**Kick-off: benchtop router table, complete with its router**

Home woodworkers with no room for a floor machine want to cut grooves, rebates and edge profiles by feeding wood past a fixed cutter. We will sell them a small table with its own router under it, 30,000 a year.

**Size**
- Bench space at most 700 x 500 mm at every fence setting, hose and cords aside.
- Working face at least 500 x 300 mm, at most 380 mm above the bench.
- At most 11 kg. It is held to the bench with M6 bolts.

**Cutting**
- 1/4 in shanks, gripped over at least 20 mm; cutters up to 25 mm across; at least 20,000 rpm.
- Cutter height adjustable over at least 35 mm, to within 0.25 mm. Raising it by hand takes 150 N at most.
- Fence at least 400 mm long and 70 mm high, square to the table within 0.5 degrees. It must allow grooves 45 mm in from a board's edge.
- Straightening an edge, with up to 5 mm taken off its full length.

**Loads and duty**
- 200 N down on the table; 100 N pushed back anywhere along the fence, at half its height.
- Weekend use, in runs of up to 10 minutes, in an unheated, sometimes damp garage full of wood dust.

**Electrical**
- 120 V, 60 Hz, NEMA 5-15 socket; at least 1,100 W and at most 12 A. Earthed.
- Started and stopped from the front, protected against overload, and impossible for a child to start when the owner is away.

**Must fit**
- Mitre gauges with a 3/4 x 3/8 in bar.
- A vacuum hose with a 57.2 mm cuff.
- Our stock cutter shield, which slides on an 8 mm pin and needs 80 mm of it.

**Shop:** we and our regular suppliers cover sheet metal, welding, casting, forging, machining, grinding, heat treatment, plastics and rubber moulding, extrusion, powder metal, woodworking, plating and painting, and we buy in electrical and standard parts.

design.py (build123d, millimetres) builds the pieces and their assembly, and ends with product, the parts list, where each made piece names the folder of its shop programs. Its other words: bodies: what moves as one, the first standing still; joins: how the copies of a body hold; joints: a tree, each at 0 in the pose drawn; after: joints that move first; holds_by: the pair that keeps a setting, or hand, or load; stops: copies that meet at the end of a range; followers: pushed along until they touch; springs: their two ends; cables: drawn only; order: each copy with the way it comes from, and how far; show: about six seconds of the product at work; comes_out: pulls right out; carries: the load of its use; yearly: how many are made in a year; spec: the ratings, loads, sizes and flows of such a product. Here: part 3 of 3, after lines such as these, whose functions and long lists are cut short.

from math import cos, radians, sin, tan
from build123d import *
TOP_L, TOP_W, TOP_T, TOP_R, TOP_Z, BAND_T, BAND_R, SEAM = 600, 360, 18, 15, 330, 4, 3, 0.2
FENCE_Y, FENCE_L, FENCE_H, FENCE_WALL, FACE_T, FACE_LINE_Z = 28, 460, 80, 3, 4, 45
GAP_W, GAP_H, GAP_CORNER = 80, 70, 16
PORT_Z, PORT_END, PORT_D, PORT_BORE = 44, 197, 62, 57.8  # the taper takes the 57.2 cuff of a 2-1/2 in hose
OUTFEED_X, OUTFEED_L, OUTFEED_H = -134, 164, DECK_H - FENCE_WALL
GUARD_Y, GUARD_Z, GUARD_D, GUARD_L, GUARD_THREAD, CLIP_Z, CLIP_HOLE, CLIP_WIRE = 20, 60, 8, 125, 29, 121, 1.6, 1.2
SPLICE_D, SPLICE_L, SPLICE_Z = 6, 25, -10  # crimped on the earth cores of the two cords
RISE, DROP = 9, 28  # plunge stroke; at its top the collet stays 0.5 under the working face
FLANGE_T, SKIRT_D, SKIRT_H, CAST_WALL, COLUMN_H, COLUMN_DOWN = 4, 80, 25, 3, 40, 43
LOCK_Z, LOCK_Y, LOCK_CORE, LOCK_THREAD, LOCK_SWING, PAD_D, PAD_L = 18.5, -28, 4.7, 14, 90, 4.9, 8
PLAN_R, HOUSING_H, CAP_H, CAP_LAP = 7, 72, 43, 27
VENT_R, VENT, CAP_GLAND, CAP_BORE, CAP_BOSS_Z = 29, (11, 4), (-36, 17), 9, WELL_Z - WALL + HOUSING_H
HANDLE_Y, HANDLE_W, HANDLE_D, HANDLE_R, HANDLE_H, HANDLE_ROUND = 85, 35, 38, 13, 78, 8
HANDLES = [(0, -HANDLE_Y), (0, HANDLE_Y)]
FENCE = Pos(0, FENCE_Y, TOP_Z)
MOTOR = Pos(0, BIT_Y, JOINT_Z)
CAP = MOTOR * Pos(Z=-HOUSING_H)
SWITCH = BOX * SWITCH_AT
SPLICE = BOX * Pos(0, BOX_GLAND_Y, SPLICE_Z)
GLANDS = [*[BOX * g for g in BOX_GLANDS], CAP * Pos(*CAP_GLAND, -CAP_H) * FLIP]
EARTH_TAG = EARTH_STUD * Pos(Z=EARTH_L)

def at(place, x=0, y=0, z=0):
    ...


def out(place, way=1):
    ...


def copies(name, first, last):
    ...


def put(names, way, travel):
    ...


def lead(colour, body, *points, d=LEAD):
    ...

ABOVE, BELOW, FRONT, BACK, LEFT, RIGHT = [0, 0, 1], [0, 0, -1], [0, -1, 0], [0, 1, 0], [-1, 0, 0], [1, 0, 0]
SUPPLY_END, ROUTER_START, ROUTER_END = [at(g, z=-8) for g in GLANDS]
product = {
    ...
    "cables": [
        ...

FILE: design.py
        # Earth: never switched; its stud comes through the housing's floor, so that the cord is changed with only the cap off
        # Each earth core has more slack than live and neutral, so that it is the last to go taut if a cord slips in its gland
        *[lead("green", "frame", end, *[at(SPLICE, s * x, y, z) for x, y, z in ((33, -4, -30), (30, -4, -8), (22, 0, 0), (SPLICE_L / 2, 0, 0), (2, 0, 0))])
          for s, end in ((-1, SUPPLY_END), (1, ROUTER_START))],

        lead("green", "motor", ROUTER_END, *[at(EARTH_TAG, *p) for p in ((13, -4, 22), (3, -4, 21), (-2, 1, 19), (3, 4, 15), (6.5, 0, 8))]),
    ],
    "order": [
        put("Top-1", ABOVE, 50), put("Edge band-1", ABOVE, 30), put("Track-1", ABOVE, 20), put(copies("Track screw", 1, 3), ABOVE, 30),
        put(copies("Track washer", 1, 3), BELOW, 15), put(copies("Track nut", 1, 3), BELOW, 15), put(copies("Slot plate", 1, 2), BELOW, 15), put(copies("Plate screw", 1, 4), BELOW, 20),
        put(copies("Leg", 1, 4), BELOW, 30), put(copies("Table screw", 1, 16), ABOVE, 35), put(copies("Leg nut", 1, 16), BELOW, 15),
        {"group": "motor", "steps": [
            put("Carriage-1", ABOVE, 50), put("Bush-1", BELOW, 20), put("Bush-2", ABOVE, 20),
            put(["Main bearing outer-1", "Main bearing inner-1"], BELOW, 45), put("Bore circlip-1", BELOW, 35), put("Earth stud-1", BELOW, 15),
            {"group": "rotor", "steps": [put("Spindle-1", ABOVE, 50), put("Fan-1", BELOW, 125), put("Armature-1", BELOW, 110),
                                         put(["Tail bearing outer-1", "Tail bearing inner-1"], BELOW, 15), put("Bearing cup-1", BELOW, 15)]},
            put("@rotor", BELOW, 120), put("Slinger-1", ABOVE, 45), put("Shaft circlip-1", ABOVE, 45),
            put("Pin spring-1", FRONT, 20), put("Lock pin-1", FRONT, 45), put("Pin clip-1", ABOVE, 20),
            {"group": "stator", "steps": [
                put("Housing-1", BELOW, 50), put("Field-1", ABOVE, 75), put(copies("Field screw", 1, 2), ABOVE, 75), put("Baffle-1", ABOVE, 15),
                put("Brush holder-1", FRONT, 30), put("Brush holder-2", BACK, 30), put("Terminal block-1", BELOW, 35), put("Block screw-1", BELOW, 35),
                put("Capacitor-1", BELOW, 35), put(copies("Choke", 1, 2), BELOW, 35)]},
            put("@stator", BELOW, 110), put(copies("Housing screw", 1, 4), ABOVE, 55),
            put("Earth terminal-1", BELOW, 25), put("Earth washer-1", BELOW, 25), put("Earth screw-1", BELOW, 25),
            {"group": "cap", "steps": [put("Cap-1", BELOW, 50), put("Gland-3", BELOW, 15), put("Gland nut-3", ABOVE, 75)]},
            put("@cap", BELOW, 70), put(copies("Housing screw", 5, 6), BELOW, 65),
            *[put(f"{name}-{k}", way, 35) for k, way in ((1, FRONT), (2, BACK)) for name in ("Brush", "Brush cap")],
            put(copies("Handle", 1, 2), BELOW, 20), put(copies("Handle screw", 1, 2), BELOW, 95),
            put("Lock pad-1", FRONT, 30), {"group": "lever", "steps": [put("Lock screw-1", FRONT, 30), put("Lock lever-1", FRONT, 30)]}, put("@lever", FRONT, 25),
            {"group": "collet", "steps": [put("Collet nut-1", ABOVE, 25), put("Collet-1", BELOW, 30), put("Collet circlip-1", ABOVE, 10)]}, put("@collet", ABOVE, 25)]},
        {"group": "router", "steps": [
            put("Base-1", ABOVE, 50), put(copies("Post", 1, 2), BELOW, 25), put("Height rod-1", BELOW, 20), put("Rod nut-1", BELOW, 240), put(copies("Plunge spring", 1, 2), BELOW, 150),
            put("@motor", BELOW, 260), put("Rod sleeve-1", BELOW, 180), put("Rod washer-1", BELOW, 70),
            {"group": "height knob", "steps": [put("Height nut-1", BELOW, 30), put("Height knob-1", BELOW, 30)]}, put("@height knob", BELOW, 70), put("Stop nut-1", BELOW, 25)]},
        put("@router", BELOW, 30), put(copies("Table screw", 17, 20), ABOVE, 35), put("Bit-1", ABOVE, 45),
        {"group": "switch box", "steps": [
            put("Switch box-1", ABOVE, 50), put(["Switch-1", "Switch paddle-1"], out(SWITCH), 40), put("Switch key-1", BELOW, 15),
            *[step for k in (1, 2) for step in (put(f"Gland-{k}", out(GLANDS[k - 1]), 15), put(f"Gland nut-{k}", out(GLANDS[k - 1], -1), 10))],
            put("Earth splice-1", BELOW, 60),
            {"group": "cover", "steps": [put("Box cover-1", BELOW, 20), put("Breaker-1", ABOVE, 20), put("Breaker nut-1", BELOW, 20)]},
            put("@cover", BELOW, 45), put(copies("Cover screw", 1, 4), BELOW, 20)]},
        put("@switch box", BELOW, 30), put(copies("Box screw", 1, 2), ABOVE, 40), put("Plug-1", FRONT, 50),
        *[{"group": f"knob {k}", "steps": [put(f"Knob nut-{k}", ABOVE, 30), put(f"Knob-{k}", ABOVE, 30)]} for k in (1, 2, 3)],
        {"group": "fence", "steps": [
            put("Fence-1", ABOVE, 50), put("Port sleeve-1", BACK, 75), put("Outfeed face-1", BELOW, 30), put("Outfeed bolt-1", BELOW, 50), put("Knob washer-3", ABOVE, 20), put("@knob 3", ABOVE, 20),
            put("Guard post-1", ABOVE, 20), put("Washer-1", ABOVE, 115), put("Nut-1", ABOVE, 115), put("Washer-2", BELOW, 80), put("Guard lock nut-1", BELOW, 80), put("Hairpin clip-1", LEFT, 25)]},
        put("@fence", ABOVE, 20), put(copies("Fence bolt", 1, 2), BELOW, 65), put(copies("Knob washer", 1, 2), ABOVE, 20), put("@knob 1", ABOVE, 20), put("@knob 2", ABOVE, 20),
    ],
    "show": [
        {"move": {"lock": LOCK_SWING, "knob 1": 180, "knob 2": 180}, "seconds": 0.6},
        {"move": {"height": 1980, "fence": -22}, "seconds": 1.8},
        {"move": {"lock": 0, "knob 1": 0, "knob 2": 0}, "seconds": 0.6},
        {"move": {"switch": 25}, "seconds": 0.4},
        {"move": {"spindle": 3600}, "seconds": 2.6, "steady": True},
    ],
    "carries": [{"on": ["Top-1"], "newtons": 200}],
    "spec": {"size": [None, None, TOP_Z + GUARD_Z + GUARD_L], "grams": 9500, "volts": 120, "watts": 1300,
             "work": [{"drive": "height", "by": "hand", "out": "plunge", "travel": RISE + DROP}],
             "loads": [{"on": "Fence-1", "newtons": 100, "way": BACK, "at": at(FENCE, 165, 0, FENCE_H / 2)},
                       {"on": "Outfeed face-1", "newtons": 100, "way": BACK, "at": at(FENCE, -60, 0, OUTFEED_H / 2)},
                       {"on": "Handle-1", "newtons": 150, "way": ABOVE, "at": at(MOTOR, *HANDLES[0], -HANDLE_H)}],
             "flows": [{"of": "air", "in": at(FENCE, 0, 8, GAP_H / 2), "out": at(FENCE, 0, PORT_END - 5, PORT_Z), "bore": 45},
                       {"of": "air", "in": at(CAP, 0, 19, 1 - CAP_H), "out": at(MOTOR, 0, VENT_R, SKIRT_H - 1), "bore": 2}]},
}
